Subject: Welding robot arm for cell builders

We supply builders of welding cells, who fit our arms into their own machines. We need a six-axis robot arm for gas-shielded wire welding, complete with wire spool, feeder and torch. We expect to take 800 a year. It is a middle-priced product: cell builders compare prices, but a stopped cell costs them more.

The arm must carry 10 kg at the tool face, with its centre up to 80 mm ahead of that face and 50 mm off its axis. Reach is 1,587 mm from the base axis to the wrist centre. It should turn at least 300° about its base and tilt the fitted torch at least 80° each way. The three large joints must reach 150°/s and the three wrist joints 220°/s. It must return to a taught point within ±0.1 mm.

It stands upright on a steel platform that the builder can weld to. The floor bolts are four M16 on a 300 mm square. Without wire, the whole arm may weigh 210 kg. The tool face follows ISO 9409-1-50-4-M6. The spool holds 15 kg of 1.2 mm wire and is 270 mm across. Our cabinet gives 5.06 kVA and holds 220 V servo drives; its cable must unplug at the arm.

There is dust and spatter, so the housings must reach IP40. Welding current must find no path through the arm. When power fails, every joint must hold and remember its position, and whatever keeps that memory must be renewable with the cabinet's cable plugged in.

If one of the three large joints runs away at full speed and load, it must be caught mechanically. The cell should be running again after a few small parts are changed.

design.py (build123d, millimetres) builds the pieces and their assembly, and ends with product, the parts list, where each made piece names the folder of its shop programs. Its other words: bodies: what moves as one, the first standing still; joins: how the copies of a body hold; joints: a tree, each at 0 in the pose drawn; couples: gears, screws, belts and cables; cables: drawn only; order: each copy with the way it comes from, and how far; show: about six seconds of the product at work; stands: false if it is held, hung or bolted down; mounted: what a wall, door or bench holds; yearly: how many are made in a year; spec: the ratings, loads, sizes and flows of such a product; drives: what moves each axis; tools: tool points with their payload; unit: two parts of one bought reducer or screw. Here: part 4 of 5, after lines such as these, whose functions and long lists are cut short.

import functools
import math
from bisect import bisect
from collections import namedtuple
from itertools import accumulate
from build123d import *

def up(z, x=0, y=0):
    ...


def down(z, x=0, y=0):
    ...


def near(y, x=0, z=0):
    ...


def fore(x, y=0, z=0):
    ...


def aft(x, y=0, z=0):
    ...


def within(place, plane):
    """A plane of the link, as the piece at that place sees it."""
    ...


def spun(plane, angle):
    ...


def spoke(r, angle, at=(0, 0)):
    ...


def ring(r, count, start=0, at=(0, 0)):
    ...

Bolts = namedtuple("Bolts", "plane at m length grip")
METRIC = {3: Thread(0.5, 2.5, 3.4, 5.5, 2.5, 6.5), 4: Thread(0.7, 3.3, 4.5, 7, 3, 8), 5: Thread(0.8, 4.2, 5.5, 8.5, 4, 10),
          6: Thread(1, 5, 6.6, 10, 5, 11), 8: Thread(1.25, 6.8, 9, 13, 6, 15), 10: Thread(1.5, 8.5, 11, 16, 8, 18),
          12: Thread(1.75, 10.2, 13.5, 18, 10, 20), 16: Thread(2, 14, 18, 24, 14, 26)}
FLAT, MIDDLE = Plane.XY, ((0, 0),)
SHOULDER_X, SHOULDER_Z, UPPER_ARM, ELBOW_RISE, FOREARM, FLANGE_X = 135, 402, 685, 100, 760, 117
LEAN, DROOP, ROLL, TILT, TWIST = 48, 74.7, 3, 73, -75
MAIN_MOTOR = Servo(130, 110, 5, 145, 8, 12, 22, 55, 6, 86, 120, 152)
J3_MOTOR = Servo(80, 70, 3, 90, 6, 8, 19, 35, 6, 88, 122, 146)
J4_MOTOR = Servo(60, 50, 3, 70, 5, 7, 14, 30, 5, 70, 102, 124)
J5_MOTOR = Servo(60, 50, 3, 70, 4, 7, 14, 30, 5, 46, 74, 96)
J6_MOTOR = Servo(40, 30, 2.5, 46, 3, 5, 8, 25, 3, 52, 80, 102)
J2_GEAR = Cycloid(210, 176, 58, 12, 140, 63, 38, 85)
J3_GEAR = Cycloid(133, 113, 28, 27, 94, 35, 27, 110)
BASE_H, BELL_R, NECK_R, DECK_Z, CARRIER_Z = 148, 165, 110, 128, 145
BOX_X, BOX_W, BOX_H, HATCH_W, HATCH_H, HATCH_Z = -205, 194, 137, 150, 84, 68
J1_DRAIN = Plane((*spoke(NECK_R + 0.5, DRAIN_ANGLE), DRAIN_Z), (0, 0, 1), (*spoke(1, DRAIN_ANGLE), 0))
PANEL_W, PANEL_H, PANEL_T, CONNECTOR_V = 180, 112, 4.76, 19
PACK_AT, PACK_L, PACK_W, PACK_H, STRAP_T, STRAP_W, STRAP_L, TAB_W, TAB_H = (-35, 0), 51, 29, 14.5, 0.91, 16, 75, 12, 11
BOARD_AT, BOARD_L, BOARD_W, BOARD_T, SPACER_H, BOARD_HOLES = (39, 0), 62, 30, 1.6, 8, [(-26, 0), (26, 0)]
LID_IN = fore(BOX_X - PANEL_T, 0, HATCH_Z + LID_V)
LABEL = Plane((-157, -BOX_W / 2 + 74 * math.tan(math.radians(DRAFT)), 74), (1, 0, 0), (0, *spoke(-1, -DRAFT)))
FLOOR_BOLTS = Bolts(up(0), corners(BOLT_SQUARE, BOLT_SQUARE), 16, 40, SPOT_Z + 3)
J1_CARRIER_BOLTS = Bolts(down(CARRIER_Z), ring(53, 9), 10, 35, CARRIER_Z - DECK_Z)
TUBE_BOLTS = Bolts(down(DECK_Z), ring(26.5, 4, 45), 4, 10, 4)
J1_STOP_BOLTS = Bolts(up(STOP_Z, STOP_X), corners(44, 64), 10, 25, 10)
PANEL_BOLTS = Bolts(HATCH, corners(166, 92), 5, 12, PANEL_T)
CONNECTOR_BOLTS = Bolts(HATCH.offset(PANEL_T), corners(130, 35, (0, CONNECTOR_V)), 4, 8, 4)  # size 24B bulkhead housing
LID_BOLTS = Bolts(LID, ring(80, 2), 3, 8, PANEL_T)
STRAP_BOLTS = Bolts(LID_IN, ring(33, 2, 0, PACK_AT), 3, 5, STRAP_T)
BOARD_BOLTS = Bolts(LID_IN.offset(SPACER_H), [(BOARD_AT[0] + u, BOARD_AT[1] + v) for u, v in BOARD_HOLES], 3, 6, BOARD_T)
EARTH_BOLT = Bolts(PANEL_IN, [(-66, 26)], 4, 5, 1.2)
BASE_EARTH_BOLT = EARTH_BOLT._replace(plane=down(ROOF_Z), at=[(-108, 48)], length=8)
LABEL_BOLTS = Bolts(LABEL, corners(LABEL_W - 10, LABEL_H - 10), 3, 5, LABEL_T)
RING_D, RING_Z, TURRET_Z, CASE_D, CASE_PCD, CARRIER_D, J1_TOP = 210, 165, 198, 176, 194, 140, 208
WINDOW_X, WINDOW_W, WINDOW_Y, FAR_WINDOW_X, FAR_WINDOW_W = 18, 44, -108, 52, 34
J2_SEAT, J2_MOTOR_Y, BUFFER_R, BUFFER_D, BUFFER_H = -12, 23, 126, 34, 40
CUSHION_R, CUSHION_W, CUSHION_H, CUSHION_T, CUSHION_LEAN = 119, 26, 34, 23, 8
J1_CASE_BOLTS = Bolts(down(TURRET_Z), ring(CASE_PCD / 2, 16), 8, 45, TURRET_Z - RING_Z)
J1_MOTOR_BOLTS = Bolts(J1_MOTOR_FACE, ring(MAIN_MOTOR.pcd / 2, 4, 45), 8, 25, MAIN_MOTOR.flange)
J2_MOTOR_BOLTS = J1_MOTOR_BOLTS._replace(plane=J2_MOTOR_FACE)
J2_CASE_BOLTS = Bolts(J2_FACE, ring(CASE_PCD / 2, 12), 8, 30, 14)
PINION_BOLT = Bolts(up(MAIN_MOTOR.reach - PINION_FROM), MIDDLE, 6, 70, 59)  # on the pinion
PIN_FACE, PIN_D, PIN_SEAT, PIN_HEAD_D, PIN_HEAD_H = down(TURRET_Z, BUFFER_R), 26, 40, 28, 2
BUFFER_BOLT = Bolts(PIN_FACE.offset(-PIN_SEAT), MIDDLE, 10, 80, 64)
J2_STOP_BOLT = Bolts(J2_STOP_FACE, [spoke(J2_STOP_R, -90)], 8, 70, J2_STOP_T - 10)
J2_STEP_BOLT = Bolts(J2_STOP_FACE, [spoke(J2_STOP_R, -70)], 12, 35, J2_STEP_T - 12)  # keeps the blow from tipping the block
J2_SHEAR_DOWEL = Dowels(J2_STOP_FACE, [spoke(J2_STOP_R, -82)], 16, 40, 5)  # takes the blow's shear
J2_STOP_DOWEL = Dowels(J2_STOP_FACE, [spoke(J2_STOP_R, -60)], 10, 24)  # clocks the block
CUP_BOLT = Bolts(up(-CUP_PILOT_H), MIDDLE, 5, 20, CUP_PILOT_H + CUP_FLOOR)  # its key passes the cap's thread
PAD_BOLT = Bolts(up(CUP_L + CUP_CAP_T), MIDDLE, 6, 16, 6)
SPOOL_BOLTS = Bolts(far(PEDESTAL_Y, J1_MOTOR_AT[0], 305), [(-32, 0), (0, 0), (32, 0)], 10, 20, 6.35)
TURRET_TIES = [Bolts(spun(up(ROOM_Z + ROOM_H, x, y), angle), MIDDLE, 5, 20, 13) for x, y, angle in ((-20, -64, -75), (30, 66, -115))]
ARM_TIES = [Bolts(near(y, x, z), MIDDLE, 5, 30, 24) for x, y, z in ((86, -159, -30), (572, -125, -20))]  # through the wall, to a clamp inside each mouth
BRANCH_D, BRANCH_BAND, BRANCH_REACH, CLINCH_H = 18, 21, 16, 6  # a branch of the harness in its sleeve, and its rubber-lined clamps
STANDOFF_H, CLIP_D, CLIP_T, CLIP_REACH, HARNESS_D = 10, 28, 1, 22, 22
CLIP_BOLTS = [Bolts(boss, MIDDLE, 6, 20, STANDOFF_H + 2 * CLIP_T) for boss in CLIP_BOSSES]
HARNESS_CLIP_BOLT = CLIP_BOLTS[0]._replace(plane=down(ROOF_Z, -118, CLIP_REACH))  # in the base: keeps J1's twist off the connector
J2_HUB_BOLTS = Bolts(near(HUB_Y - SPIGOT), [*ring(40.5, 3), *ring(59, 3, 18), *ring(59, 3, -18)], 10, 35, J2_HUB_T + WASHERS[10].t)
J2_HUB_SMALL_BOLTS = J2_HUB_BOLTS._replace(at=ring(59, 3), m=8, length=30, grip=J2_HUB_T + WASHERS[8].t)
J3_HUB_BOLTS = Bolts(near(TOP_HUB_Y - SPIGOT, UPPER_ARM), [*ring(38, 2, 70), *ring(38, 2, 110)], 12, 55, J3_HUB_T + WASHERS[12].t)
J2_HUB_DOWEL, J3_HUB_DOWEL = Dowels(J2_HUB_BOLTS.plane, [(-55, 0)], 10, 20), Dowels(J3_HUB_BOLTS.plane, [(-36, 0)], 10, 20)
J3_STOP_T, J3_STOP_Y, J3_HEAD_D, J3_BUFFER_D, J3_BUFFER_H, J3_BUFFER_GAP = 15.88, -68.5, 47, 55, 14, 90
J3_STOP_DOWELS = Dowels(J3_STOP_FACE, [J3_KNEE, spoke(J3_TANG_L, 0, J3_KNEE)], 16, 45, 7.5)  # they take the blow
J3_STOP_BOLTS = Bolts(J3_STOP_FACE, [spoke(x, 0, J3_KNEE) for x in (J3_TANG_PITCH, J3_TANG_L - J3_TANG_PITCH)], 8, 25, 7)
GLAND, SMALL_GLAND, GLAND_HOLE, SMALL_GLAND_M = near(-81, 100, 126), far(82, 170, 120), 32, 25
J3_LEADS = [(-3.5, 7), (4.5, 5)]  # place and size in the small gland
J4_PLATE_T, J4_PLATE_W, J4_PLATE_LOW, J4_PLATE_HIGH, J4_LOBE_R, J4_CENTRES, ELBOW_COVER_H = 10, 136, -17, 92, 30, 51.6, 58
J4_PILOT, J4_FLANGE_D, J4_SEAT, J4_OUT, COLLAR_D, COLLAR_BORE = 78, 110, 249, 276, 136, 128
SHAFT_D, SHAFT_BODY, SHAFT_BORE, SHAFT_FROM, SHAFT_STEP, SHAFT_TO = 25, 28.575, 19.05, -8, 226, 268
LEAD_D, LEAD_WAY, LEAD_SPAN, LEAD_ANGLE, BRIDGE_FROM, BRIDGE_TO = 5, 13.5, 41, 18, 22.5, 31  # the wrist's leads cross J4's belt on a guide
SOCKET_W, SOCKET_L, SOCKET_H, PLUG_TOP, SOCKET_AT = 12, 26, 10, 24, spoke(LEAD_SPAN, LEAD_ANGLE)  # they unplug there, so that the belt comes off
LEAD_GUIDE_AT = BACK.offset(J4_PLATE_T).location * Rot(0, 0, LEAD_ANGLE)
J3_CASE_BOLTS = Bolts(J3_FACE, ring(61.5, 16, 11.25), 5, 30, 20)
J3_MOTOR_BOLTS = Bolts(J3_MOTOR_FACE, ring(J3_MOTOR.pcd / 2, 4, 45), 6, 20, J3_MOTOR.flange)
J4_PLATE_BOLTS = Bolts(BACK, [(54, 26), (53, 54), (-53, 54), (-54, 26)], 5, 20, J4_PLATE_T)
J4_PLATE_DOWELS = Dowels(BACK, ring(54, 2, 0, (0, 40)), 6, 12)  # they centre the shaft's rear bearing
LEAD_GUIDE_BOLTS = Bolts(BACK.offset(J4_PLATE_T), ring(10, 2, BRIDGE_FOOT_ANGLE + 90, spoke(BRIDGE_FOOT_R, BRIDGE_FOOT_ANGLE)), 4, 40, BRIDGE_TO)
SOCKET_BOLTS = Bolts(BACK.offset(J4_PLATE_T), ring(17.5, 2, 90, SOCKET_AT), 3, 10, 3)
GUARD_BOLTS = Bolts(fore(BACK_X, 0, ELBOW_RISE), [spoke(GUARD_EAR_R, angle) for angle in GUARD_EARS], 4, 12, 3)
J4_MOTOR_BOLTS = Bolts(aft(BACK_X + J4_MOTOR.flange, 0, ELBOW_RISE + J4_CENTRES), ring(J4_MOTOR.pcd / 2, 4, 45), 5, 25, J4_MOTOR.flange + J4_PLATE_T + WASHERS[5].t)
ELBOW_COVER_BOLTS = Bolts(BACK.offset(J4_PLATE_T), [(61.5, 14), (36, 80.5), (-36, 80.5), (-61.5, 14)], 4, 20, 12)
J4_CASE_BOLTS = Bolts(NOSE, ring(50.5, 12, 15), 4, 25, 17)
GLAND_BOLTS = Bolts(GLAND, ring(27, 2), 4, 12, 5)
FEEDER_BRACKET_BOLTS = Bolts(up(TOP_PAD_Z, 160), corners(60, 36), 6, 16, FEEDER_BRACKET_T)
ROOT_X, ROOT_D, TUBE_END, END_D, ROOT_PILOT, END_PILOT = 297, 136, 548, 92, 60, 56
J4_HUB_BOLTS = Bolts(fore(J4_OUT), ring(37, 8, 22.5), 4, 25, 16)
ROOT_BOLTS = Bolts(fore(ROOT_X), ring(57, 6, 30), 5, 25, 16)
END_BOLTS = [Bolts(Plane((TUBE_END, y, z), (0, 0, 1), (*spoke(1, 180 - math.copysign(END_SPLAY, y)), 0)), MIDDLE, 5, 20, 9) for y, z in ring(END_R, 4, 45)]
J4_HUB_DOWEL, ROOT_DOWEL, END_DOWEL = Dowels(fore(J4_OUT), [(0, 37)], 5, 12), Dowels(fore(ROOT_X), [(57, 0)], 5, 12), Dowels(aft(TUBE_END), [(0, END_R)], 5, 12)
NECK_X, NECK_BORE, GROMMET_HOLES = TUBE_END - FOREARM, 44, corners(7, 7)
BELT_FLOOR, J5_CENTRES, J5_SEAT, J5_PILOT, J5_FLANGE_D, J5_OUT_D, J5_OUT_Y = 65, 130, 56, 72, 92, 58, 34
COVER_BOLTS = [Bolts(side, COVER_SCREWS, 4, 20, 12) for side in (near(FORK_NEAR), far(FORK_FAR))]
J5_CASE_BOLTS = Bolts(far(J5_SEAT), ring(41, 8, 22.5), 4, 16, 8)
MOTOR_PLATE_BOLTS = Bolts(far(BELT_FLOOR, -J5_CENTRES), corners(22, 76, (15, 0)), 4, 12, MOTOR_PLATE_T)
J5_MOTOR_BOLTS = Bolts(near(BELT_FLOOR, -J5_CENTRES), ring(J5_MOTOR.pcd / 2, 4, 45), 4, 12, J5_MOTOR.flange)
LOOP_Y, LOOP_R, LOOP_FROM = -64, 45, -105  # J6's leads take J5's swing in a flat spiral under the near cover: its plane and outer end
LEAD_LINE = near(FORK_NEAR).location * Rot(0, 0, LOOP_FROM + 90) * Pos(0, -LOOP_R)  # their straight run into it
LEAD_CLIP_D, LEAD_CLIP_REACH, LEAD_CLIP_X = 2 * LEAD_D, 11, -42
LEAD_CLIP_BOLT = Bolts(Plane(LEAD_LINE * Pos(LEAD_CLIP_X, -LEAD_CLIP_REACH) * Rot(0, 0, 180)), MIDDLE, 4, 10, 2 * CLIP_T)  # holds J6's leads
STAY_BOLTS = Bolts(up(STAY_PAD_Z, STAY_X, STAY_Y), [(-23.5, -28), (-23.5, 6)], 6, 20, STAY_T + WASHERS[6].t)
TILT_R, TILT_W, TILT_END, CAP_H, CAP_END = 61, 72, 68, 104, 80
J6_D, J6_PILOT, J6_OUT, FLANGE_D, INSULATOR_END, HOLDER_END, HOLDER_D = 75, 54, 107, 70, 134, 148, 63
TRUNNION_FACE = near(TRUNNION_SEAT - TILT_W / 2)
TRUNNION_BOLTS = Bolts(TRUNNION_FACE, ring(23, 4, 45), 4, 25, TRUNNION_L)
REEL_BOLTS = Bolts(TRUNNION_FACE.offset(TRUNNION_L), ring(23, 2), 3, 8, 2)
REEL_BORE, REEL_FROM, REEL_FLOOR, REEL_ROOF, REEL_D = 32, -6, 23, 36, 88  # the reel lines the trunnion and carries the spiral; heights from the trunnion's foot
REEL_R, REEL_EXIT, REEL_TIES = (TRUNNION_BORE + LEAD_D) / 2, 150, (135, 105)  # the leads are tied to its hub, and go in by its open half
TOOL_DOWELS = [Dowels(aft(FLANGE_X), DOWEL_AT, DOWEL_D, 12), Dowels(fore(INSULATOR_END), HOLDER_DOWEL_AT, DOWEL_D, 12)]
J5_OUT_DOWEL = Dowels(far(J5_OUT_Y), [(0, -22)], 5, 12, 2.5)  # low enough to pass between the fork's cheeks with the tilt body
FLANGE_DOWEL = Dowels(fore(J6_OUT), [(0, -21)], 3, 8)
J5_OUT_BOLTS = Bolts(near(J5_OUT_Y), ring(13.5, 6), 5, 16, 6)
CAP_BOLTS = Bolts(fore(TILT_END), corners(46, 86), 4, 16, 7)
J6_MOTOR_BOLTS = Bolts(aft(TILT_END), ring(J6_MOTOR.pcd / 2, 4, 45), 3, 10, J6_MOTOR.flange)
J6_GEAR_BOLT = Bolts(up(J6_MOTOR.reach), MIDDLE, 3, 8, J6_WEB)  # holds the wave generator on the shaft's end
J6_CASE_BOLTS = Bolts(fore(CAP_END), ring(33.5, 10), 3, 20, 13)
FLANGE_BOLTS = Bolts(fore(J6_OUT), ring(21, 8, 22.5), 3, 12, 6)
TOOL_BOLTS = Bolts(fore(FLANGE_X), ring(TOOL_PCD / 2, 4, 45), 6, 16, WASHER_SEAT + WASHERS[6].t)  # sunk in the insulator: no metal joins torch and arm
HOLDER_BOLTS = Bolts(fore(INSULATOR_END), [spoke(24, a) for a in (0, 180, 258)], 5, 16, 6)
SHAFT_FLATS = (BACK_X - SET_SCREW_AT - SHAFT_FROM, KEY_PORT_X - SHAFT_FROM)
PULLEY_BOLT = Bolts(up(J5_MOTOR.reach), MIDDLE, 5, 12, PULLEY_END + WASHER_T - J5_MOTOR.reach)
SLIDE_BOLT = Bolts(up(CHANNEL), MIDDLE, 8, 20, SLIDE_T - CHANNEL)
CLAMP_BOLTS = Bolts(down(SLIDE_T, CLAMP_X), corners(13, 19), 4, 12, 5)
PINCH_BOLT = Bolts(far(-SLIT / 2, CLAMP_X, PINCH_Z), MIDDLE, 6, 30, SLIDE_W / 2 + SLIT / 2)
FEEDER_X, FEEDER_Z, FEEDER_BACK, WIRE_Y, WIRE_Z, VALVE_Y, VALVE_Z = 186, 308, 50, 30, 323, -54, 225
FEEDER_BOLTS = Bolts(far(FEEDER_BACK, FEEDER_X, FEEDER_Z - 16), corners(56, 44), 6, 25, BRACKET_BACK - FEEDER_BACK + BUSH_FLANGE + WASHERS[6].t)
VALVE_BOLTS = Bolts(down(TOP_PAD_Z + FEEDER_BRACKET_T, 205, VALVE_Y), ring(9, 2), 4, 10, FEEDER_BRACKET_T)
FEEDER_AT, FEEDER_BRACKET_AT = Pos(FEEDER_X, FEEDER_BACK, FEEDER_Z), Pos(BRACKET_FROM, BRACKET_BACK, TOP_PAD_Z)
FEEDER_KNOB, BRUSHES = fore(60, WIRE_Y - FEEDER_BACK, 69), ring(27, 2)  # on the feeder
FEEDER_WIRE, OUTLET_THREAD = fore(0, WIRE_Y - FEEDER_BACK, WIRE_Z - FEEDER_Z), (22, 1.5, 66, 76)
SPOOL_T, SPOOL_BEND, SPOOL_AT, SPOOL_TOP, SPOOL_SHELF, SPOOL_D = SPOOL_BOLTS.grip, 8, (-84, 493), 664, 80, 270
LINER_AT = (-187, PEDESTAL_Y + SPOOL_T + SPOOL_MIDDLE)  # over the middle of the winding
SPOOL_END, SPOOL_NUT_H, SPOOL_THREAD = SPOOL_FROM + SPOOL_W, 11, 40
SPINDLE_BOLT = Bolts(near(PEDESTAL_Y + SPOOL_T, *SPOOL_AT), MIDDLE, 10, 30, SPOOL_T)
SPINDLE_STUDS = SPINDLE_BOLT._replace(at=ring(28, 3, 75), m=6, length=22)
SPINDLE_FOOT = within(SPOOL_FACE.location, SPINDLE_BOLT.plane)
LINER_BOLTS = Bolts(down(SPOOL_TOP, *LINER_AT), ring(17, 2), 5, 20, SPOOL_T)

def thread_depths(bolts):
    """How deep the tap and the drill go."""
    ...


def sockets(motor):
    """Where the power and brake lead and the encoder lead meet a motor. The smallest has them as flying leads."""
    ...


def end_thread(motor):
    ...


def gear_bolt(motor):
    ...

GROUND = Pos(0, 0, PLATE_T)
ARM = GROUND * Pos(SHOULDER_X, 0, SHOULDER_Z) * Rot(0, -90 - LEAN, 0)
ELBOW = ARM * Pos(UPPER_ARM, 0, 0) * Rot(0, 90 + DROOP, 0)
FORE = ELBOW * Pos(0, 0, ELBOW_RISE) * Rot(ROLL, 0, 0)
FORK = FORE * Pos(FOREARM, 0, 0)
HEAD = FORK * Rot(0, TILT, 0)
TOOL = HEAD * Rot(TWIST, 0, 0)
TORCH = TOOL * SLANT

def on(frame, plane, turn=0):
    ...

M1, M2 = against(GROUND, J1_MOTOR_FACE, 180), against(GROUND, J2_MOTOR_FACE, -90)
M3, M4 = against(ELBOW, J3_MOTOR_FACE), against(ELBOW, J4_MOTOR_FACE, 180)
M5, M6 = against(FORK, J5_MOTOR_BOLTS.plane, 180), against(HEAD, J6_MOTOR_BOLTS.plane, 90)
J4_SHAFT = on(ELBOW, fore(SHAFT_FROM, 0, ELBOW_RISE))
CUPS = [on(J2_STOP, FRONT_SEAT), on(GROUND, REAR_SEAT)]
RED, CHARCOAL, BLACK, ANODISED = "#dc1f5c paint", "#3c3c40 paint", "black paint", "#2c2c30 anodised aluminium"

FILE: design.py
SCREWS = {"Nameplate screw": [LABEL_BOLTS], "Connector plate screw": [PANEL_BOLTS], "Connector screw": [CONNECTOR_BOLTS], "Earth screw": [EARTH_BOLT],
          "Strap screw": [STRAP_BOLTS], "Board screw": [BOARD_BOLTS], "J1 stop screw": [J1_STOP_BOLTS], "Cable tube screw": [TUBE_BOLTS],
          "J1 carrier screw": [J1_CARRIER_BOLTS], "J1 case screw": [J1_CASE_BOLTS], "J1 motor screw": [J1_MOTOR_BOLTS], "J1 pinion screw": [PINION_BOLT],
          "J1 buffer screw": [BUFFER_BOLT], "J2 case screw": [J2_CASE_BOLTS], "J2 gear screw": [gear_bolt(MAIN_MOTOR)], "J2 motor screw": [J2_MOTOR_BOLTS],
          "J2 stop screw": [J2_STOP_BOLT], "J2 buffer screw": [PAD_BOLT], "Turret tie screw": TURRET_TIES, "J2 hub screw": [J2_HUB_BOLTS],
          "J2 small hub screw": [J2_HUB_SMALL_BOLTS], "J3 hub screw": [J3_HUB_BOLTS], "Arm tie screw": ARM_TIES, "Clip screw": CLIP_BOLTS,
          "J3 case screw": [J3_CASE_BOLTS], "J3 gear screw": [gear_bolt(J3_MOTOR)], "J3 motor screw": [J3_MOTOR_BOLTS], "Gland screw": [GLAND_BOLTS],
          "J4 plate screw": [J4_PLATE_BOLTS], "J4 motor screw": [J4_MOTOR_BOLTS], "Pulley screw": 3 * [PULLEY_BOLT], "J4 case screw": [J4_CASE_BOLTS],
          "J4 hub screw": [J4_HUB_BOLTS], "Forearm root screw": [ROOT_BOLTS], "Forearm end screw": END_BOLTS, "Near cover screw": COVER_BOLTS[:1],
          "Far cover screw": COVER_BOLTS[1:], "Elbow cover screw": [ELBOW_COVER_BOLTS], "Motor plate screw": [MOTOR_PLATE_BOLTS],
          "J5 motor screw": [J5_MOTOR_BOLTS], "J5 case screw": [J5_CASE_BOLTS], "J5 output screw": [J5_OUT_BOLTS], "Trunnion screw": [TRUNNION_BOLTS],
          "Cap screw": [CAP_BOLTS], "J6 motor screw": [J6_MOTOR_BOLTS], "J6 case screw": [J6_CASE_BOLTS], "Flange screw": [FLANGE_BOLTS],
          "Tool screw": [TOOL_BOLTS], "Slide screw": [SLIDE_BOLT], "Clamp screw": [CLAMP_BOLTS], "Pinch screw": [PINCH_BOLT], "Stay screw": [STAY_BOLTS],
          "Feeder bracket screw": [FEEDER_BRACKET_BOLTS], "Feeder screw": [FEEDER_BOLTS], "Valve screw": [VALVE_BOLTS],
          "Spool bracket screw": [SPOOL_BOLTS], "Spindle screw": [SPINDLE_BOLT], "Liner screw": [LINER_BOLTS],
          "Holder screw": [HOLDER_BOLTS], "Base earth screw": [BASE_EARTH_BOLT], "Harness clip screw": [HARNESS_CLIP_BOLT], "Battery lid screw": [LID_BOLTS],
          "J2 rear buffer screw": [PAD_BOLT], "J3 stop screw": [J3_STOP_BOLTS], "Lead guide screw": [LEAD_GUIDE_BOLTS], "Lead clip screw": [LEAD_CLIP_BOLT],
          "J6 gear screw": [J6_GEAR_BOLT], "Wrist socket screw": [SOCKET_BOLTS], "Shaft guard screw": [GUARD_BOLTS], "Lead reel screw": [REEL_BOLTS],
          "J2 step screw": [J2_STEP_BOLT], "J2 cup screw": 2 * [CUP_BOLT]}
WASHED = {"J2 hub washer": J2_HUB_BOLTS, "J2 small hub washer": J2_HUB_SMALL_BOLTS, "J3 hub washer": J3_HUB_BOLTS, "J4 motor washer": J4_MOTOR_BOLTS,
          "Tool washer": TOOL_BOLTS, "Feeder washer": FEEDER_BOLTS, "Stay washer": STAY_BOLTS}
HARD_DOWELS = {"J2 shear dowel": ("Turret", [J2_SHEAR_DOWEL]), "J3 stop dowel": ("Upper arm", [J3_STOP_DOWELS])}
DOWELS = {"J2 stop dowel": ("Turret", [J2_STOP_DOWEL]), "J2 hub dowel": ("J2 reducer carrier", [J2_HUB_DOWEL]), "J3 hub dowel": ("J3 reducer carrier", [J3_HUB_DOWEL]),
          "J4 plate dowel": ("Elbow", [J4_PLATE_DOWELS]), "Forearm dowel": ("J4 hub", [ROOT_DOWEL]),
          "Fork dowel": ("Fork", [END_DOWEL]), "J5 output dowel": ("Tilt body", [J5_OUT_DOWEL]), "Flange dowel": ("J6 reducer output", [FLANGE_DOWEL]),
          "Tool dowel": ("Insulator", TOOL_DOWELS), **HARD_DOWELS}  # and what each is pressed into
COUNTS = {**{name: sum(len(bolts.at) for bolts in sets) for name, sets in SCREWS.items()}, **{name: len(bolts.at) for name, bolts in WASHED.items()},
          **{name: sum(len(dowels.at) for dowels in sets) for name, (_, sets) in DOWELS.items()}, "Floor washer": 4, "Floor bolt": 4, "Board spacer": 2,
          "Hub O-ring": 2, "Earth lug": 2, "J4 motor nut": 4, "Insulating bush": 4, "Arm grease plug": 2, "Branch clamp": 4, "Spindle nut": 3,
          "Turret grease plug": 2, "Elbow plug": 2, "Clip standoff": 3, "Cable clip": 2, "Set screw": 4, "Cap dowel": 2, "Brush cap": 2,
          "Wrist cover": 2, "Reducer O-ring": 2, "Main motor": 2, "Main motor brake": 2, "Main motor encoder": 2, "Main motor O-ring": 2, "J2 crush cup": 2, "J2 cup cap": 2}


def copies(names):
    """Every copy of the pieces named; a name with its number stands for itself."""
    return [copy for name in names.split(", ") for copy in ([name] if name[-1].isdigit() else [f"{name}-{k + 1}" for k in range(COUNTS.get(name, 1))])]


def female(bolts, plane=None, depth=0):
    plane, depth = plane or bolts.plane, depth or thread_depths(bolts)[0]
    return [{"male": False, "d": bolts.m, "pitch": METRIC[bolts.m].pitch, "from": list(plane.from_local_coords((u, v, 0))),
             "to": list(plane.from_local_coords((u, v, -depth)))} for u, v in bolts.at]


def thread(is_male, plane, d, pitch, start, end):
    return [{"male": is_male, "d": d, "pitch": pitch, "from": list(plane.offset(start).origin), "to": list(plane.offset(end).origin)}]


def male(d, pitch, length):
    return thread(True, FLAT, d, pitch, 0, -length)


def bought(name, grams, finish="steel", material="steel", threads=(), **more):
    return {"bought": name, "grams": grams, "finish": finish, "material": material, **({"threads": threads} if threads else {}), **more}


def servo(piece, motor, rating, grams):
    name = f"AC servo motor, {motor.frame} frame, 220 V {rating}, 3000 rpm rated, 5000 at most, with 24 V brake and 17-bit multi-turn encoder"
    return {piece: bought(name, round(0.6 * grams), BLACK, "aluminium"), f"{piece} brake": bought(name, round(0.14 * grams)),
            f"{piece} rotor": bought(name, round(0.22 * grams), threads=female(Bolts(up(motor.reach), MIDDLE, end_thread(motor), 0, 0), depth=3 * end_thread(motor))),
            f"{piece} encoder": bought(name, round(0.04 * grams), "black plastic", "PA6-GF30")}


J1_REDUCER = "hollow cycloidal reducer 40C, 31.54:1, 490 N m, with centre gear, main bearings and output seal"
J2_REDUCER = "cycloidal reducer size 80, 141:1, 784 N m, with input gear, main bearings and output seal"
J3_REDUCER = "cycloidal reducer size 25, 126:1, 245 N m, with input gear, main bearings and output seal"
J4_REDUCER = "hollow strain wave reducer size 25, 50:1, 39 N m, sealed, with crossed-roller bearing"
J5_REDUCER = "strain wave reducer size 20, 50:1, 25 N m, sealed, with input shaft and crossed-roller bearing"
J6_REDUCER = "strain wave reducer size 17, 50:1, 16 N m, with crossed-roller bearing and output seal"
TORCH_UNIT = "air-cooled robot MIG torch 350 A with shock sensor"
FEEDER_UNIT = "wire feeder with printed motor 24 V 70 W, for 0.8 to 1.2 wire"
VALVE_UNIT = "gas solenoid valve 24 V 5 W with hose fittings"
HOLDER_UNIT = "wire spool holder with friction brake, cover and three steel studs"
WRIST_CONNECTOR = "keyed and latched panel connector, 12 x 5 A 250 V and 14 x 1 A screened, crimp contacts"
GREASE_PLUG = bought("screw plug DIN 906 M10x1", 4, "zinc steel", threads=male(10, 1, 8))
CUSHION = bought(f"counterbored polyurethane buffer block {CUSHION_H} x {CUSHION_W} x {CUSHION_T} with moulded-in steel bush, 90 Shore A", 24, "#e0cc45 plastic", "polyurethane")
BOUGHT = {
    **servo("Main motor", MAIN_MOTOR, "1.8 kW 6 N m", 8500), **servo("J3 motor", J3_MOTOR, "1 kW 3.2 N m", 3600),
    **servo("J4 motor", J4_MOTOR, "400 W 1.27 N m", 1600), **servo("J5 motor", J5_MOTOR, "200 W 0.64 N m", 1100), **servo("J6 motor", J6_MOTOR, "100 W 0.32 N m, high-flex flying leads", 640),
    "J1 reducer case": bought(J1_REDUCER, 5200),
    "J1 reducer carrier": bought(J1_REDUCER, 6000, threads=female(J1_CARRIER_BOLTS, down(CARRIER_Z - TURRET_Z))),
    "J1 centre gear": bought(J1_REDUCER, 800),
    "J2 reducer case": bought(J2_REDUCER, 5300, "#4f4a45 steel"),
    "J2 reducer carrier": bought(J2_REDUCER, 6200, threads=female(J2_HUB_BOLTS, up(J2_GEAR.height)) + female(J2_HUB_SMALL_BOLTS, up(J2_GEAR.height))),
    "J2 input gear": bought(J2_REDUCER, 330),
    "J3 reducer case": bought(J3_REDUCER, 1550),
    "J3 reducer carrier": bought(J3_REDUCER, 2250, threads=female(J3_HUB_BOLTS, up(J3_GEAR.height))),
    "J3 input gear": bought(J3_REDUCER, 330),
    "J4 reducer case": bought(J4_REDUCER, 720), "J4 reducer output": bought(J4_REDUCER, 560, threads=female(J4_HUB_BOLTS, up(J4_OUT - J4_SEAT))),
    "J4 wave generator": bought(J4_REDUCER, 280, threads=[t for side in (fore(19, 0, SHAFT_FROM + SHAFT_FLATS[1] - J4_SEAT), aft(-19, 0, SHAFT_FROM + SHAFT_FLATS[1] - J4_SEAT))
                                                          for t in female(Bolts(side, MIDDLE, 4, 0, 0), depth=8)]),
    "J5 reducer case": bought(J5_REDUCER, 480), "J5 reducer output": bought(J5_REDUCER, 350, threads=female(J5_OUT_BOLTS, down(J5_OUT_Y - J5_SEAT))),
    "J5 wave generator": bought(J5_REDUCER, 150, threads=female(PULLEY_BOLT, depth=3 * PULLEY_BOLT.m)),
    "J6 reducer case": bought(J6_REDUCER, 370), "J6 reducer output": bought(J6_REDUCER, 250, threads=female(FLANGE_BOLTS, up(J6_OUT - CAP_END))),
    "J6 wave generator": bought(J6_REDUCER, 60),
    "J1 bearing inner ring": bought("ball bearing 6810 50x65x7", 22), "J1 bearing outer ring": bought("ball bearing 6810 50x65x7", 30),
    "Pinion bearing inner ring": bought("ball bearing 6907 35x55x10", 32), "Pinion bearing outer ring": bought("ball bearing 6907 35x55x10", 43),
    "J4 bearing inner ring": {"bought": "BEARING 6805"}, "J4 bearing outer ring": {"bought": "BEARING 6805"},
    "J5 bearing inner ring": bought("ball bearing 6811-2RS 55x72x9", 36), "J5 bearing outer ring": bought("ball bearing 6811-2RS 55x72x9", 47),
    "J1 lip seal": bought("rotary shaft lip seal 40x58x7", 14, "black rubber", "rubber NBR"),
    "J4 lip seal": bought("rotary shaft lip seal 105x128x9", 45, "black rubber", "rubber NBR"),
    "Reducer O-ring": {"bought": "ORING 173x2"}, "J3 reducer O-ring": {"bought": "ORING 110x2"},
    "Main motor O-ring": {"bought": "ORING 113x2"}, "J3 motor O-ring": {"bought": "ORING 73x2"},
    "Hub O-ring": {"bought": "ORING 47x2"}, "Cable tube O-ring": {"bought": "ORING 37x2"}, "J1 hub O-ring": {"bought": "ORING 80x2"},
    "J6 motor O-ring": {"bought": "ORING 33x2"}, "J6 reducer O-ring": {"bought": "ORING 56x2"},
    "J4 belt": bought("timing belt HTD 225-5M-9", 9, "black rubber", "rubber CR"), "J5 belt": bought("timing belt HTD 365-5M-9", 14, "black rubber", "rubber CR"),
    "Floor bolt": {"bought": f"ISO4017 M{FLOOR_BOLTS.m}x{FLOOR_BOLTS.length}", "finish": "zinc steel"}, "Floor washer": {"bought": "ISO7089 M16", "finish": "zinc steel"},
    "J4 motor nut": bought("square nut DIN 557 M5", 1.5, "zinc steel", threads=female(Bolts(FLAT, MIDDLE, 5, 0, 0), depth=4)),
    "Insulating bush": bought("insulating shoulder bush M6, 9 x 8 with flange 16 x 3", 1.1, "black plastic", "PA6-GF30"),
    "Earth lug": bought("serrated ring terminal M4 for 2.5 mm2", 1, "nickel", "copper"),
    "Set screw": {"bought": "ISO4026 M4x6"}, "Cap dowel": {"bought": "ISO2338 4x14"}, "Spindle nut": {"bought": "ISO4032 M6", "finish": "zinc steel"},
    "J4 hub dowel": {"bought": f"ISO2338 {J4_HUB_DOWEL.d}x{J4_HUB_DOWEL.length}"},
    "Base grease plug": GREASE_PLUG, "Turret grease plug": GREASE_PLUG, "Arm grease plug": GREASE_PLUG, "J3 grease plug": GREASE_PLUG, "Elbow plug": GREASE_PLUG,
    "J1 buffer": bought(f"polyurethane tube {BUFFER_D} x {PIN_D} x {BUFFER_H - PIN_HEAD_H}, 90 Shore A", 17, "#c9a83c plastic", "polyurethane"),
    "J2 buffer": CUSHION, "J2 rear buffer": CUSHION,
    "J3 buffer": bought(f"polyurethane strip {J3_BUFFER_H} x {(J3_BUFFER_D - J3_HEAD_D) / 2:g}, 90 Shore A", 8, "#c9a83c plastic", "polyurethane"),
    **{name: bought(f"hardened dowel pin ISO 8734 {sets[0].d}x{sets[0].length}", round(0.0062 * sets[0].d ** 2 * sets[0].length)) for name, (_, sets) in HARD_DOWELS.items()},

    "Connector": bought("heavy-duty modular connector, size 24B, 24 x 16 A and 48 x 5 A, bulkhead housing with two levers", 380, "grey paint", "aluminium"),
    "Battery pack": bought("encoder battery pack 3.6 V, two ER14505 primary cells with diodes, PTC fuse, lead and plug", 42, "#1b6fb5 plastic"),
    "Board spacer": bought("hexagon spacer M3x8, male and female", 2, "brass", "brass", male(3, 0.5, 3) + female(BOARD_BOLTS._replace(at=MIDDLE), up(SPACER_H), 6)),
    "Harness gland": bought("flanged strain-relief cable gland with split clamping insert for 15 to 20", 50, "black plastic", "PA6"),
    "Branch clamp": bought(f"rubber-lined P-clip DIN 3016 {BRANCH_D} x 15 with M5 clinch nut", 18, "stainless steel", threads=female(ARM_TIES[0], down(0), CLINCH_H)),
    "Wrist socket": bought(WRIST_CONNECTOR, 12, "black plastic", "PBT-GF30 V0"), "Wrist plug": bought(WRIST_CONNECTOR, 11, "black plastic", "PBT-GF30 V0"),
    "J3 cable gland": bought("split cable gland M25 with two-hole insert", 22, "black plastic", "PA6", male(SMALL_GLAND_M, 1.5, 10)),
    "Wrist grommet": bought("split strain-relief grommet 44 for four 5 mm cables", 22, "black rubber", "rubber NBR"),
    "Harness clip": bought("rubber-lined P-clip DIN 3016 22 x 15", 20, "stainless steel"), "Lead clip": bought("rubber-lined P-clip DIN 3016 10 x 12", 6, "stainless steel"),
    "Cable clip": bought("P-clip DIN 3016 28 x 15", 16, "stainless steel"), "Clip standoff": bought("spacer sleeve 12 x 6.4 x 10", 6, "zinc steel"),
    "Torch body": bought(TORCH_UNIT, 190, "aluminium", "aluminium"), "Torch connector": bought(TORCH_UNIT, 60, "brass", "brass"),
    "Torch ring": bought(TORCH_UNIT, 45, "brass", "brass"), "Shock sensor boot": bought(TORCH_UNIT, 60, "#2a2433 plastic", "PA6"),
    "Neck nut": bought(TORCH_UNIT, 110, "copper", "copper"), "Torch neck": bought(TORCH_UNIT, 100, "black plastic", "copper"),
    "Tip holder": bought(TORCH_UNIT, 50, "brass", "brass"), "Contact tip": bought(TORCH_UNIT, 9, "copper", "copper"),
    "Gas nozzle": bought(TORCH_UNIT, 60, "nickel", "copper"),
    "Wire feeder": bought(FEEDER_UNIT, 3100, "aluminium", "aluminium", [*female(FEEDER_BOLTS, within(FEEDER_AT, FEEDER_BOLTS.plane)), *female(Bolts(near(-96), BRUSHES, 10, 0, 0), depth=8),
                                                                     *thread(False, FEEDER_WIRE, *OUTLET_THREAD),
                                                                     {**female(Bolts(FEEDER_KNOB.offset(20), MIDDLE, 8, 0, 0), depth=20)[0], "male": True}]),
    "Brush cap": bought(FEEDER_UNIT, 3, "black plastic", "bakelite", male(10, 1.5, 7)),
    "Pressure knob": bought(FEEDER_UNIT, 40, "#3a4244 plastic", "PA6", female(Bolts(down(0), MIDDLE, 8, 0, 0), depth=24)),
    "Feeder outlet": bought(FEEDER_UNIT, 200, "copper", "brass", thread(True, FLAT, *OUTLET_THREAD)),
    "Gas valve": bought(VALVE_UNIT, 230, "brass", "brass", female(VALVE_BOLTS, down(0))), "Valve coil": bought(VALVE_UNIT, 60, "black plastic", "copper"),
    "Gas inlet": bought(VALVE_UNIT, 60, "aluminium", "aluminium"),
    "Spool spindle": bought(HOLDER_UNIT, 520, "grey plastic", "PA6-GF30", female(SPINDLE_BOLT, SPINDLE_FOOT)
                            + [{**t, "male": True} for t in female(SPINDLE_STUDS, SPINDLE_FOOT.offset(SPINDLE_STUDS.length), SPINDLE_STUDS.length)]
                            + thread(True, up(SPOOL_END), SPOOL_THREAD, 3, 0, SPOOL_NUT_H)),
    "Spool nut": bought(HOLDER_UNIT, 38, "grey plastic", "PA6-GF30", thread(False, FLAT, SPOOL_THREAD, 3, 0, SPOOL_NUT_H)),
    "Spool cover": bought(HOLDER_UNIT, 230, "#dfe0dc plastic", "PP"), "Spool lid": bought(HOLDER_UNIT, 250, "#dfe0dc plastic", "PP"),
    "Wire spool": bought("spool of welding wire ER50-6, 1.2 mm, 15 kg", 15000, "copper", prop=True),
    "Liner socket": bought("wire conduit quick socket with insulating block", 30, "white plastic", "PA6", female(LINER_BOLTS, down(0), 16)),
}


# ================================================================ joints
def joint(name, fixed, moving, frame, axis, limits=None, drawn=0):
    way = (frame * Pos(*axis)).position - frame.position
    return {"name": name, "type": "hinge", "on": fixed, "moves": moving, "at": list(frame.position), "axis": list(way),
            **({"range": [round(limit - drawn, 1) for limit in limits]} if limits else {})}


X, Y, Z, BACKWARD, NEARER, DOWN = (1, 0, 0), (0, 1, 0), (0, 0, 1), (-1, 0, 0), (0, -1, 0), (0, 0, -1)
BODIES = {
    "base": [],
    "turret": copies("Turret, J1 reducer case, J1 case screw, J1 bearing outer ring, Pinion bearing outer ring, J1 lip seal, Reducer O-ring, Main motor, Main motor brake, Main motor encoder, "
                     "Main motor O-ring, J1 motor screw, J1 stop pin, J1 buffer, J1 buffer screw, J2 reducer case, J2 case screw, J2 motor screw, J2 stop, J2 stop screw, J2 buffer, "
                     "J2 buffer screw, Turret tie screw, Turret grease plug, Spool bracket, Spool bracket screw, Spool spindle, Spindle screw, Spindle nut, "
                     "J2 stop dowel, J2 shear dowel, J2 step screw, J2 crush cup, J2 cup screw, J2 cup cap, J2 rear buffer, J2 rear buffer screw, Branch clamp-1, Branch clamp-2, "
                     "Wire spool, Spool nut, Spool cover, Spool lid, Liner socket, Liner screw"),  # the spool turns on its braked spindle as wire is drawn
    "upper arm": copies("Upper arm, J2 reducer carrier, J2 hub screw, J2 small hub screw, J3 hub screw, Arm grease plug, Arm tie screw, Clip standoff-1, Clip standoff-2, "
                        "Cable clip, Clip screw, J3 reducer carrier, Hub O-ring, J2 hub washer, J2 small hub washer, J3 hub washer, J2 hub dowel, J3 hub dowel, "
                        "J3 stop, J3 buffer, J3 stop screw, J3 stop dowel, Branch clamp-3, Branch clamp-4"),
    "elbow": copies("Elbow, J3 reducer case, J3 reducer O-ring, J3 case screw, J3 motor, J3 motor brake, J3 motor encoder, J3 motor O-ring, J3 motor screw, "
                    "J3 grease plug, Elbow plug, Harness gland, Gland screw, J3 cable gland, J4 plate, J4 plate screw, J4 motor, J4 motor brake, J4 motor encoder, "
                    "J4 motor screw, J4 motor washer, J4 motor nut, J4 belt, J4 bearing outer ring, Collar, J4 reducer case, J4 case screw, J4 lip seal, Elbow cover, Elbow cover screw, "
                    "J4 plate dowel, Lead guide, Lead guide screw, Feeder insulator, Insulating bush, Feeder washer, "
                    "Wrist socket, Wrist plug, Wrist socket screw, Shaft guard, Shaft guard screw, "
                    "Feeder bracket, Feeder bracket screw, Wire feeder, Brush cap, Pressure knob, Feeder outlet, Feeder screw, Gas valve, Valve coil, Gas inlet, Valve screw"),
    "forearm": copies("Forearm, J4 reducer output, J4 hub, J4 hub screw, Guide tube, Forearm root screw, Forearm end screw, Fork, Wrist cover, Near cover screw, "
                      "Far cover screw, Motor plate, Motor plate screw, J5 motor, J5 motor brake, J5 motor encoder, J5 motor screw, J5 belt, J5 reducer case, "
                      "J5 case screw, J5 bearing outer ring, Stay, Stay screw, Stay washer, Hoop, "
                      "J4 hub dowel, Forearm dowel, Fork dowel, Wrist grommet, Lead clip, Lead clip screw"),
    "wrist": copies("Tilt body, J5 reducer output, J5 output screw, J5 bearing inner ring, Wrist cap, Cap dowel, Cap screw, J6 motor, J6 motor brake, J6 motor encoder, "
                    "J6 motor screw, J6 reducer case, J6 case screw, J5 output dowel, J6 motor O-ring, J6 reducer O-ring, Trunnion, Trunnion screw, Lead reel, Lead reel screw"),
    "tool": copies("Tool flange, J6 reducer output, Flange screw, Flange dowel, Tool dowel, Insulator, Torch holder, Tool washer, Tool screw, Holder screw, Torch slide, Slide screw, Torch clamp, Clamp screw, "
                   "Pinch screw, " + (GUN_PARTS := "Torch body, Torch connector, Torch ring, Shock sensor boot, Neck nut, Torch neck, Tip holder, Contact tip, Gas nozzle")),
    "J1 centre gear": copies("J1 centre gear, J1 bearing inner ring"),
    "J1 rotor": copies("Main motor rotor-1, J1 pinion, J1 pinion screw, Pinion bearing inner ring"),
    "J2 rotor": copies("Main motor rotor-2, J2 input gear, J2 gear screw"),
    "J3 rotor": copies("J3 motor rotor, J3 input gear, J3 gear screw"),
    "J4 shaft": copies("J4 shaft, J4 wave generator, J4 pulley, J4 bearing inner ring, Set screw"),
    "J4 rotor": copies("J4 motor rotor, Motor pulley-1, Pulley washer-1, Pulley screw-1"),
    "J5 input": copies("J5 wave generator, J5 pulley, Pulley washer-3, Pulley screw-3"),
    "J5 rotor": copies("J5 motor rotor, Motor pulley-2, Pulley washer-2, Pulley screw-2"),
    "J6 rotor": copies("J6 motor rotor, J6 wave generator, J6 gear screw"),
}


# ================================================================ order of assembly
def turned_with(frame, way):
    return (frame * Pos(*way)).position - frame.position


def put(frame, way, travel, *steps):
    """Steps that all come from one side."""
    return [{"put": [step] if step[0] == "@" else copies(step), "from": list(turned_with(frame, way)), "travel": travel} for step in steps]


def steered(frame, name, *moves):
    """A piece that goes in round corners; the moves lead out from its place."""
    return [{"put": copies(name), "path": [list(turned_with(frame, move)) for move in moves]}]


def group(name, first, *steps):
    return {"group": name, "steps": [{"put": [first] if first[0] == "@" else copies(first)}, *[step for some in steps for step in some]]}


def one_by_one(frame, name):
    """Screws that each come along an axis of their own."""
    return [step for copy, bolts in zip(copies(name), SCREWS[name]) for step in put(on(frame, bolts.plane), Z, 2 * bolts.length, copy)]


def motor_parts(name, number=1):
    return ", ".join(f"{name}{part}-{number}" for part in ("", " rotor", " brake", " encoder"))


ORDER = [
    {"put": copies("Floor plate")},
    group("J1 reducer", "J1 reducer case, J1 reducer carrier, J1 centre gear", put(GROUND, Z, 40, "Reducer O-ring-1", "J1 bearing inner ring, J1 bearing outer ring")),
    group("stop pin", "J1 stop pin", put(GROUND, Z, 70, "J1 buffer")),
    group("turret", "Turret", steered(GROUND, "Branch clamp-2", (0, 0, -11), (-20.5, -60, 0), (0, -160, 0)),
          steered(GROUND, "Branch clamp-1", (0, 0, -11), (28.5, 0, 0), (0, -100, 0)), put(GROUND, Z, 40, "Turret tie screw"),
          put(GROUND, DOWN, 90, "J1 lip seal", "@J1 reducer", "J1 case screw", "@stop pin", "J1 buffer screw")),
    group("base", "Base", put(GROUND, Z, 60, "J1 hub O-ring", "J1 stop", "J1 stop screw"), put(on(GROUND, J1_DRAIN), Z, 30, "Base grease plug"),
          put(GROUND, DOWN, 130, "Clip standoff-3", "Harness clip", "Harness clip screw", "Earth lug-2", "Base earth screw")),
    group("cable tube", "Cable tube", put(GROUND, Z, 120, "Cable tube O-ring")),
    group("pedestal", "@turret", put(GROUND, DOWN, 260, "@base", "J1 carrier screw", "@cable tube", "Cable tube screw")),
    *put(GROUND, Z, 80, "@pedestal", "Floor washer", "Floor bolt"),
    *put(on(GROUND, LABEL), Z, 20, "Nameplate", "Nameplate screw"),
    group("connector plate", "Connector plate", put(GROUND, BACKWARD, 50, "Connector", "Connector screw"),
          put(GROUND, X, 40, "Earth lug-1", "Earth screw")),
    group("battery lid", "Battery lid", put(GROUND, X, 40, "Battery pack", "Battery strap", "Strap screw", "Board spacer", "Battery board", "Board screw")),
    *put(GROUND, BACKWARD, 60, "@connector plate", "Connector plate screw", "@battery lid", "Battery lid screw"),
    group("J1 pinion", "J1 pinion", put(M1, DOWN, 80, "Pinion bearing inner ring, Pinion bearing outer ring")),
    group("J1 motor", motor_parts("Main motor"), put(M1, Z, 130, "Main motor O-ring-1", "@J1 pinion", "J1 pinion screw")),
    *put(GROUND, Z, 200, "@J1 motor", "J1 motor screw"),
    group("J2 reducer", "J2 reducer case, J2 reducer carrier", put(GROUND, Y, 20, "Reducer O-ring-2"), put(GROUND, NEARER, 20, "J2 hub dowel")),
    *put(CUPS[1], Z, 70, "J2 crush cup-2", "J2 cup screw-2", "J2 cup cap-2", "J2 rear buffer", "J2 rear buffer screw"),
    *put(GROUND, NEARER, 110, "@J2 reducer", "J2 case screw", "J2 shear dowel", "J2 stop dowel", "J2 stop", "J2 step screw", "J2 stop screw"),
    *put(CUPS[0], Z, 70, "J2 crush cup-1", "J2 cup screw-1", "J2 cup cap-1", "J2 buffer", "J2 buffer screw"),
    group("J2 motor", motor_parts("Main motor", 2), put(M2, Z, 100, "Main motor O-ring-2", "J2 input gear", "J2 gear screw")),
    *put(GROUND, Y, 160, "Turret grease plug", "@J2 motor", "J2 motor screw"),
    group("J3 stop", "J3 stop", put(ARM, Y, 30, "J3 buffer")),
    group("upper arm", "Upper arm", put(ARM, Y, 50, "Hub O-ring", "J3 stop dowel", "@J3 stop", "J3 stop screw"), put(ARM, X, 30, "Arm grease plug-2")),
    *put(ARM, NEARER, 130, "@upper arm", "J2 hub washer", "J2 small hub washer", "J2 hub screw", "J2 small hub screw", "Arm grease plug-1"),
    group("J3 reducer", "J3 reducer case, J3 reducer carrier", put(ELBOW, Y, 40, "J3 reducer O-ring"), put(ELBOW, NEARER, 20, "J3 hub dowel")),
    group("J3 motor", motor_parts("J3 motor"), put(M3, Z, 120, "J3 motor O-ring", "J3 input gear", "J3 gear screw")),
    group("J4 shaft", "J4 shaft", put(ELBOW, BACKWARD, 40, "J4 bearing inner ring, J4 bearing outer ring")),
    group("J4 reducer", "J4 reducer case, J4 reducer output, J4 wave generator", put(ELBOW, BACKWARD, 60, "@J4 shaft"),
          put(J4_SHAFT, X, 50, "Set screw-3"), put(J4_SHAFT, BACKWARD, 50, "Set screw-4")),
    group("J4 hub", "J4 hub", put(FORE, X, 20, "Forearm dowel"), put(FORE, BACKWARD, 40, "Guide tube")),
    group("J4 plate", "J4 plate", put(ELBOW, X, 130, motor_parts("J4 motor"), "J4 motor nut"),
          put(ELBOW, BACKWARD, 40, "J4 motor washer", "J4 motor screw"), put(ELBOW, X, 140, "Shaft guard", "Shaft guard screw")),
    group("elbow", "Elbow", put(ELBOW, NEARER, 100, "@J3 reducer", "J3 case screw", "Harness gland", "Gland screw", "Elbow plug-1"),
          put(ELBOW, Y, 160, "@J3 motor", "J3 motor screw", "J3 cable gland"), put(ELBOW, Z, 30, "Elbow plug-2"),
          put(ELBOW, DOWN, 30, "J3 grease plug"), put(ELBOW, BACKWARD, 30, "J4 plate dowel"),
          put(ELBOW, X, 320, "Collar", "@J4 reducer", "J4 case screw", "J4 lip seal", "J4 hub dowel", "@J4 hub", "J4 hub screw"),
          put(ELBOW, BACKWARD, 240, "@J4 plate", "J4 plate screw", "J4 pulley"),
          put(J4_SHAFT, X, 70, "Set screw-1"), put(J4_SHAFT, BACKWARD, 70, "Set screw-2"),
          put(ELBOW, BACKWARD, 120, "Motor pulley-1", "J4 belt", "Pulley washer-1", "Pulley screw-1", "Lead guide", "Lead guide screw",
              "Wrist socket, Wrist plug", "Wrist socket screw")),
    *put(ELBOW, Y, 60, "@elbow"), *put(ARM, NEARER, 80, "J3 hub washer", "J3 hub screw"),
    group("J6 motor", motor_parts("J6 motor"), put(HEAD, X, 40, "J6 motor O-ring")),
    group("J6 reducer", "J6 reducer case, J6 reducer output", put(HEAD, BACKWARD, 20, "J6 reducer O-ring"), put(HEAD, X, 20, "Flange dowel")),
    group("J6 drive", "Wrist cap", put(HEAD, BACKWARD, 110, "@J6 motor", "J6 motor screw"),
          put(HEAD, X, 50, "J6 wave generator", "J6 gear screw", "@J6 reducer", "J6 case screw")),
    group("tilt body", "Tilt body", put(HEAD, Y, 20, "J5 output dowel"), put(HEAD, X, 20, "Cap dowel")),
    group("J5 motor", "Motor plate", put(FORK, NEARER, 110, motor_parts("J5 motor"), "J5 motor screw")),
    group("trunnion", "Trunnion", put(FORK, Y, 30, "J5 bearing inner ring, J5 bearing outer ring")),
    group("wrist", "Fork", put(HEAD, X, 150, "@tilt body"), put(FORK, Y, 70, "J5 reducer case, J5 reducer output, J5 wave generator", "J5 case screw"),
          put(FORK, NEARER, 110, "J5 output screw", "@trunnion", "Trunnion screw", "Lead reel", "Lead reel screw"),
          put(HEAD, X, 130, "@J6 drive", "Cap screw", "Tool flange", "Flange screw"),
          put(FORK, Y, 130, "@J5 motor", "Motor plate screw", "Motor pulley-2, J5 pulley", "J5 belt", "Pulley washer-2, Pulley washer-3", "Pulley screw-2, Pulley screw-3"),
          put(FORK, BACKWARD, 30, "Fork dowel", "Wrist grommet"), put(FORK, NEARER, 30, "Lead clip", "Lead clip screw")),
    *put(FORE, X, 60, "Forearm", "Forearm root screw", "@wrist"), *one_by_one(FORE, "Forearm end screw"),
    *put(FORK, NEARER, 40, "Wrist cover-1", "Near cover screw"), *put(FORK, Y, 40, "Wrist cover-2", "Far cover screw"),
    *put(ELBOW, BACKWARD, 110, "Elbow cover", "Elbow cover screw"),
    *steered(ARM, "Branch clamp-3", (0, 10, 6), (-70, 0, 0), (0, -80, 0)), *steered(ARM, "Branch clamp-4", (0, 2, 10), (50, 0, 0), (0, -80, 0)),
    *put(ARM, NEARER, 40, "Arm tie screw", "Clip standoff-1, Clip standoff-2", "Cable clip", "Clip screw"),
    group("spool holder", "Spool bracket", put(GROUND, Z, 30, "Liner socket"), put(GROUND, DOWN, 24, "Liner screw"),
          put(GROUND, Y, 120, "Spool spindle, Spool cover"), put(GROUND, NEARER, 40, "Spindle screw", "Spindle nut")),
    *put(GROUND, Y, 150, "@spool holder", "Spool bracket screw", "Wire spool", "Spool nut", "Spool lid"),
    group("feeder bracket", "Feeder bracket", put(ELBOW, Z, 40, "Gas valve, Valve coil, Gas inlet"), put(ELBOW, DOWN, 20, "Valve screw")),
    *put(ELBOW, Z, 60, "@feeder bracket", "Feeder bracket screw"), *put(ELBOW, Y, 30, "Insulating bush"), *put(ELBOW, NEARER, 20, "Feeder insulator"),
    *put(ELBOW, Z, 60, "Wire feeder, Brush cap, Pressure knob, Feeder outlet"), *put(ELBOW, Y, 40, "Feeder washer", "Feeder screw"),
    group("stay", "Stay", put(FORK, Z, 20, "Hoop")), *put(FORK, Z, 30, "@stay", "Stay washer", "Stay screw"),
    group("insulator", "Insulator", put(TOOL, BACKWARD, 20, "Tool dowel-1"), put(TOOL, X, 20, "Tool dowel-2")),
    *put(TOOL, X, 50, "@insulator", "Tool washer", "Tool screw", "Torch holder", "Holder screw"),
    group("torch mount", "Torch slide", put(TORCH, Z, 20, "Torch clamp"), put(TORCH, DOWN, 20, "Clamp screw")),
    *put(TORCH, Z, 30, "@torch mount", "Slide screw"), *put(TORCH, X, 70, GUN_PARTS), *put(TORCH, Y, 40, "Pinch screw"),
]

# ================================================================ cables
FRAMES = {"base": GROUND, "turret": GROUND, "upper arm": ARM, "elbow": ELBOW, "forearm": FORK, "wrist": HEAD, "tool": TORCH}


def way(body, *stations, place=Pos()):
    """Stations (x, y, z) or (x, y, z, dx, dy, dz) in a link's own coordinates."""
    frame = FRAMES[body] * place
    return [(body, (frame * Pos(*s[:3])).position, turned_with(frame, s[3:]).normalized() if s[3:] else None) for s in stations]


def headed(stations):
    points = [point for _, point, _ in stations]
    legs = [(b - a).normalized() for a, b in zip(points, points[1:])]
    return [(body, point, heading or (before + after).normalized()) for (body, point, heading), before, after in zip(stations, legs[:1] + legs, legs + legs[-1:])]


def lane(stations, u, v):
    """The same way, so far beside its middle."""
    out, side = [], Vector(0.1, 1, 0)
    for body, point, heading in headed(stations):
        side = (side - heading * side.dot(heading)).normalized() if not out else side - (heading + out[-1][2]) * (side.dot(heading) / (1 + heading.dot(out[-1][2])))
        out.append((body, point + side * u + heading.cross(side) * v, heading))
    return out


def cable(d, finish, *ways):
    return {"d": d, "finish": finish, "through": [[body, list(point), list(heading)] for body, point, heading in headed([s for some in ways for s in some])]}


def cable_tie(station):
    body, point, heading = station
    across = Plane(point, z_dir=heading)
    return cable(2.5, "black plastic", [(body, across.from_local_coords(spoke(14, a)), across.from_local_coords(spoke(1, a + 90)) - point) for a in range(0, 361, 60)])


def socket(body, motor_at, motor, k):
    """A lead's end, straight through its plug."""
    at = on(motor_at, sockets(motor)[k])
    return [(body, (at * Pos(0, 0, height)).position, turned_with(at, DOWN)) for height in (PLUGS[motor.frame][k][1], 0)]


def from_connector(y, z=0):
    return way("base", (BOX_X + 9.3, y, HATCH_Z + CONNECTOR_V + z, *X))


def from_base(k, stations):
    """A servo lead from its contacts, along its own lane of the harness, and then of its branch."""
    (u, v), fork = LANES[k], len(THROUGH_J1)
    return from_connector(4 * u, v) + lane(stations, u, v)[:fork] + lane(stations, *BRANCH_LANES[k])[fork:]


def clamped(body, tie, side=1):
    """Straight through the clamp on a tie screw."""
    return way(body, *[(side * x, BRANCH_REACH, -BRANCH_BAND / 2 - CLIP_T, side, 0, 0) for x in (-8, 8)], place=tie.plane.location)


def bend(centre, r, start, end):
    """Points and headings of an arc, every 45 degrees."""
    return [(*spoke(r, a, centre), *spoke(1, a + 90)) for a in range(start, end + 1, 45)]


def to_wrist_socket(u, v):
    return way("elbow", *[(LEAD_SPAN + u, v, -J4_PLATE_T - back, *Z) for back in (30, 0)], place=LEAD_GUIDE_AT)


def through_j4(u, v):
    """A wrist lead from its plug, over the guide's saddle, down the guide tube and through the grommet."""
    stations = [(LEAD_SPAN + u, v, PLUG_TOP, *Z), *[(x, v, z, dx, 0, dz) for x, z, dx, dz in bend((LEAD_SPAN / 2, BRIDGE_TO - 3), LEAD_SPAN / 2 + u, 0, 180)]]
    y, z = (math.copysign(GROMMET_HOLES[0][0], c) for c in (u, v))
    return (way("elbow", *stations, place=LEAD_GUIDE_AT)
            + way("forearm", (ROOT_X - FOREARM + 4, u, v, *X), (NECK_X - 8, y, z, *X), (NECK_X + 22, y, z, *X)))


def round_j5_motor(z, end):
    return way("forearm", (-164, -28, z, *NEARER), *[(x, y, z, dx, dy, 0) for x, y, dx, dy in bend((-147, -50), 17, 180, end)])


def to_j6(side):
    """Under the near cover, through in-line plug and clip, round the spiral and in at the trunnion."""
    clip = way("forearm", *[(LEAD_CLIP_X + x, 0, LEAD_CLIP_D / 2 + 2 + side * LEAD_D / 2, *X) for x in (-6, 6)], place=LEAD_LINE)
    return round_j5_motor(side * LEAD_D / 2, 270) + j6_plug(side) + clip + spiral(side) + through_trunnion(side)


def spiral(side, count=12):
    stations, wrap, plane = [], REEL_EXIT + 360 - TILT - LOOP_FROM, near(LOOP_Y - side * LEAD_D / 2)
    for k in range(count + 1):
        left, angle = 1 - k / count, LOOP_FROM + wrap * k / count
        r, fall = REEL_R + (LOOP_R - REEL_R) * math.sin(left * math.pi / 2), (LOOP_R - REEL_R) * math.cos(left * math.pi / 2) * 90 / wrap * (k < count)
        body, turn = ("forearm", 0) if left > 0.5 else ("wrist", TILT)
        stations += way(body, (r, 0, 0, -fall, r, 0), place=spun(plane, angle + turn).location)
    return stations


def through_trunnion(side):
    at, stations = spun(near(LOOP_Y - side * LEAD_D / 2), REEL_EXIT).location * Pos(REEL_R) * Rot(0, 0, 90), []
    for roll, r, angle in TRUNNION_BENDS[side]:
        at *= Rot(roll, 0, 0)
        for _ in range(2):
            at *= Pos(0, r) * Rot(0, 0, angle / 2) * Pos(0, -r)
            stations += way("wrist", (0, 0, 0, *X), place=at)
    return stations[:-1]


def reel_tie(angle):
    inside, outside, low, high = REEL_BORE / 2 - 0.7, REEL_R + 4, REEL_FLOOR + 1, REEL_ROOF - 1
    loop = [(inside + 1, 0, low, *X), (outside - 2, 0, low, *X), (outside, 0, low + 2, *Z), (outside, 0, high - 2, *Z), (outside - 2, 0, high, *BACKWARD),
            (inside + 1, 0, high, *BACKWARD), (inside, 0, high - 1, *DOWN), (inside, 0, low + 1, *DOWN)]
    return way("wrist", *loop, loop[0], place=spun(TRUNNION_FACE, angle).location)


def j6_plug(side):
    return way("forearm", (-96, side * 5, 8, *X), (-74, side * 5, 8, *X), place=LEAD_LINE)


# Each loop is clamped at both ends: J1's from the base to the turret, J2's from there to the arm's lower mouth, J3's from its upper mouth to the elbow's gland.
THROUGH_J1 = (way("base", (-128, 0, 94, *X), (-108, 0, 94, *X), (-48, -34, 66), (30, -72, 34, *X), (82, -26, 28, *Y), (44, 14, 36, -1, 0, 0.3), (0, 0, 96, *Z), (0, 0, 124, *Z))
              + way("turret", (0, 0, 232, *Z)))
TO_MOTORS = THROUGH_J1 + clamped("turret", TURRET_TIES[1], -1)
SHOULDER_LOOP = (way("turret", (WINDOW_X - 3, -102, 262, 0.45, -1, -0.1), (66, -166, 268, 1, -0.35, 0.45), (104, -170, 320, 0.35, 0, 1))
                 + way("upper arm", (4, -158, 20, 1, 0.2, -0.75), (66, -148, -13, 1, 0.05, -0.15)))
UP_THE_ARM = clamped("upper arm", ARM_TIES[0]) + way("upper arm", (260, -158, 0), (420, -149, 0)) + clamped("upper arm", ARM_TIES[1])
ELBOW_LOOP = (way("upper arm", (592, -115, -3, 1, -0.25, 0.15), (660, -156, 20, 1, -0.4, 0.1))
              + way("elbow", (-30, -178, 50, 0.1, 0, 1), (38, -172, 118, 1, 0.3, 0.3), (100, -110, 126, *Y)))
ARM_BRANCH = clamped("turret", TURRET_TIES[0]) + SHOULDER_LOOP + UP_THE_ARM + ELBOW_LOOP + way("elbow", (100, -78, 126, *Y))
TO_ELBOW = THROUGH_J1 + ARM_BRANCH
LANES = [(-7.3, 1.4), (-2.6, -3.3), (0.6, 2.4), (-4.9, 7.5), (7.9, 0.5), (5.6, 6.8), (-3.4, -8.2), (1.6, -8.8), (-7.3, -5.2), (2.3, -3.8), (7, -5.4), (-0.2, 8.9)]
BRANCH_LANES = [spoke(4, 240), spoke(5.2, 330), spoke(4, 60), spoke(5.2, 150), (0, 0), *[ring(6, 7, 80)[k] for k in (6, 4, 5, 2, 1, 3, 0)]]
WRIST_LANES = [(u, side * LEAD_D / 2) for u in (LEAD_D / 2, -LEAD_D / 2) for side in (1, -1)]
TRUNNION_BENDS = {1: [(2, 17, 106), (-35, 16, 89), (-54, 29, 50), (50, 26, 69)],  # roll, radius and angle of each, from the reel's hub to the motor
                  -1: [(1, 16, 79), (-21, 16, 67), (-53, 18, 69), (13, 26, 84)]}
UNDER_THE_GUARD = [(124, -44, 98, 0.6, 0.25, -0.8), (156, 2, 60, 0.35, 1, 0), (170, 38, 92, 0, 0.15, 1), (170, 70, 120, *Y), (170, 112, 120, *Y)]  # J3's leads
PLUGS = {130: [(28, 55), (18, 42)], 80: [(17, 36), (17, 36)], 60: [(12, 15), (12, 15)], 40: [(LEAD_D, 3), (LEAD_D, 3)]}  # by frame: diameter and length, power and encoder
# Each servo: its link, place and sizes, and the size and way of its power and brake lead and of its encoder lead.
SERVO_LEADS = [
    ("turret", M1, MAIN_MOTOR, [
        (8, from_base(0, TO_MOTORS) + way("turret", (50, 108, 264, *Y), (8, 150, 274, *BACKWARD), (-150, 146, 306), (-232, 92, 372))),
        (5, from_base(1, TO_MOTORS) + way("turret", (54, 108, 271, *Y), (8, 159, 274, *BACKWARD), (-156, 154, 306), (-222, 96, 420)))]),
    ("turret", M2, MAIN_MOTOR, [
        (8, from_base(2, TO_MOTORS) + way("turret", (60, 108, 264, 0.1, 1, -0.2), (90, 150, 242, 1, 0, -0.4), (130, 126, 230, 0.3, -1, 0))),
        (5, from_base(3, TO_MOTORS) + way("turret", (54, 108, 256, *Y), (70, 160, 256, 1, 1, 0), (118, 168, 264)))]),
    ("elbow", M3, J3_MOTOR, [(d, from_base(4 + k, TO_ELBOW) + way("elbow", *UNDER_THE_GUARD, (156, 150 + 50 * k, 50), place=Pos(u))) for k, (u, d) in enumerate(J3_LEADS)]),
    ("elbow", M4, J4_MOTOR, [
        (LEAD_D, from_base(6 + k, TO_ELBOW) + way("elbow", (130, -44, z - 10), (166, -38, z, *X), (185, -19, z, *Y))) for k, z in enumerate((160.6, 142.6))]),
    ("forearm", M5, J5_MOTOR, [(LEAD_D, through_j4(*WRIST_LANES[k]) + round_j5_motor(side * 9, 315)) for k, side in enumerate((1, -1))]),
    ("wrist", M6, J6_MOTOR, [(LEAD_D, through_j4(*WRIST_LANES[2 + k]) + to_j6(side)) for k, side in enumerate((1, -1))])]
SADDLE_TIE = way("elbow", *[(LEAD_SPAN / 2, v, BRIDGE_TO + z) for v, z in ((0, 4), (5.8, 4.6), (5.8, 21), (0, 23.2), (-5.8, 21), (-5.8, 4.6), (0, 4))], place=LEAD_GUIDE_AT)
DRESS = (way("base", (-520, -200, 10, 1, 0, 0.2), (-405, -200, 130), (-290, -200, 212), (-185, -200, 252), (-45, -200, 250))
         + way("turret", (85, -215, 255), (180, -220, 325))
         + way("upper arm", (-30, -220, -8), (110, -221, 7, *X), (230, -222, -6), (340, -220, 4), (440, -208, 10), (528, -191, 12, 1, 0.1, 0), (640, -194, 50))
         + way("elbow", (-52, -194, 15), (12, -184, 140), (70, -115, 215)))
FROM_BATTERY = way("base", (-18, 0, PACK_H, *Z), (2, 0, 36, *X), (21.5, 0, 10, *DOWN), place=LID_IN.location)
FROM_BOARD = way("base", (55, 0, 10, *Z), (55, 0, 95, *Z), (53, 20, 115, *Y), (51, 40, 95, *DOWN), (51, 40, 14, *DOWN), place=LID_IN.location)  # slack, to draw the lid out
SENSOR_PLUG = way("tool", (60, -14, 51), (137, -55, 60))
LINER_BOOT = way("elbow", (-96, WIRE_Y, 285, 1, 0, 1), (-19, WIRE_Y, 318, 1, 0, 0.15), (FEEDER_X - 80, WIRE_Y, WIRE_Z, *X))
SOCKET_BOOT = way("turret", (*LINER_AT, SPOOL_TOP + 30, *Z), (*LINER_AT, SPOOL_TOP + 100, *Z))
MOTOR_LEAD, SIGNAL_LEAD = "#2a2a2a rubber", "#55585a rubber"
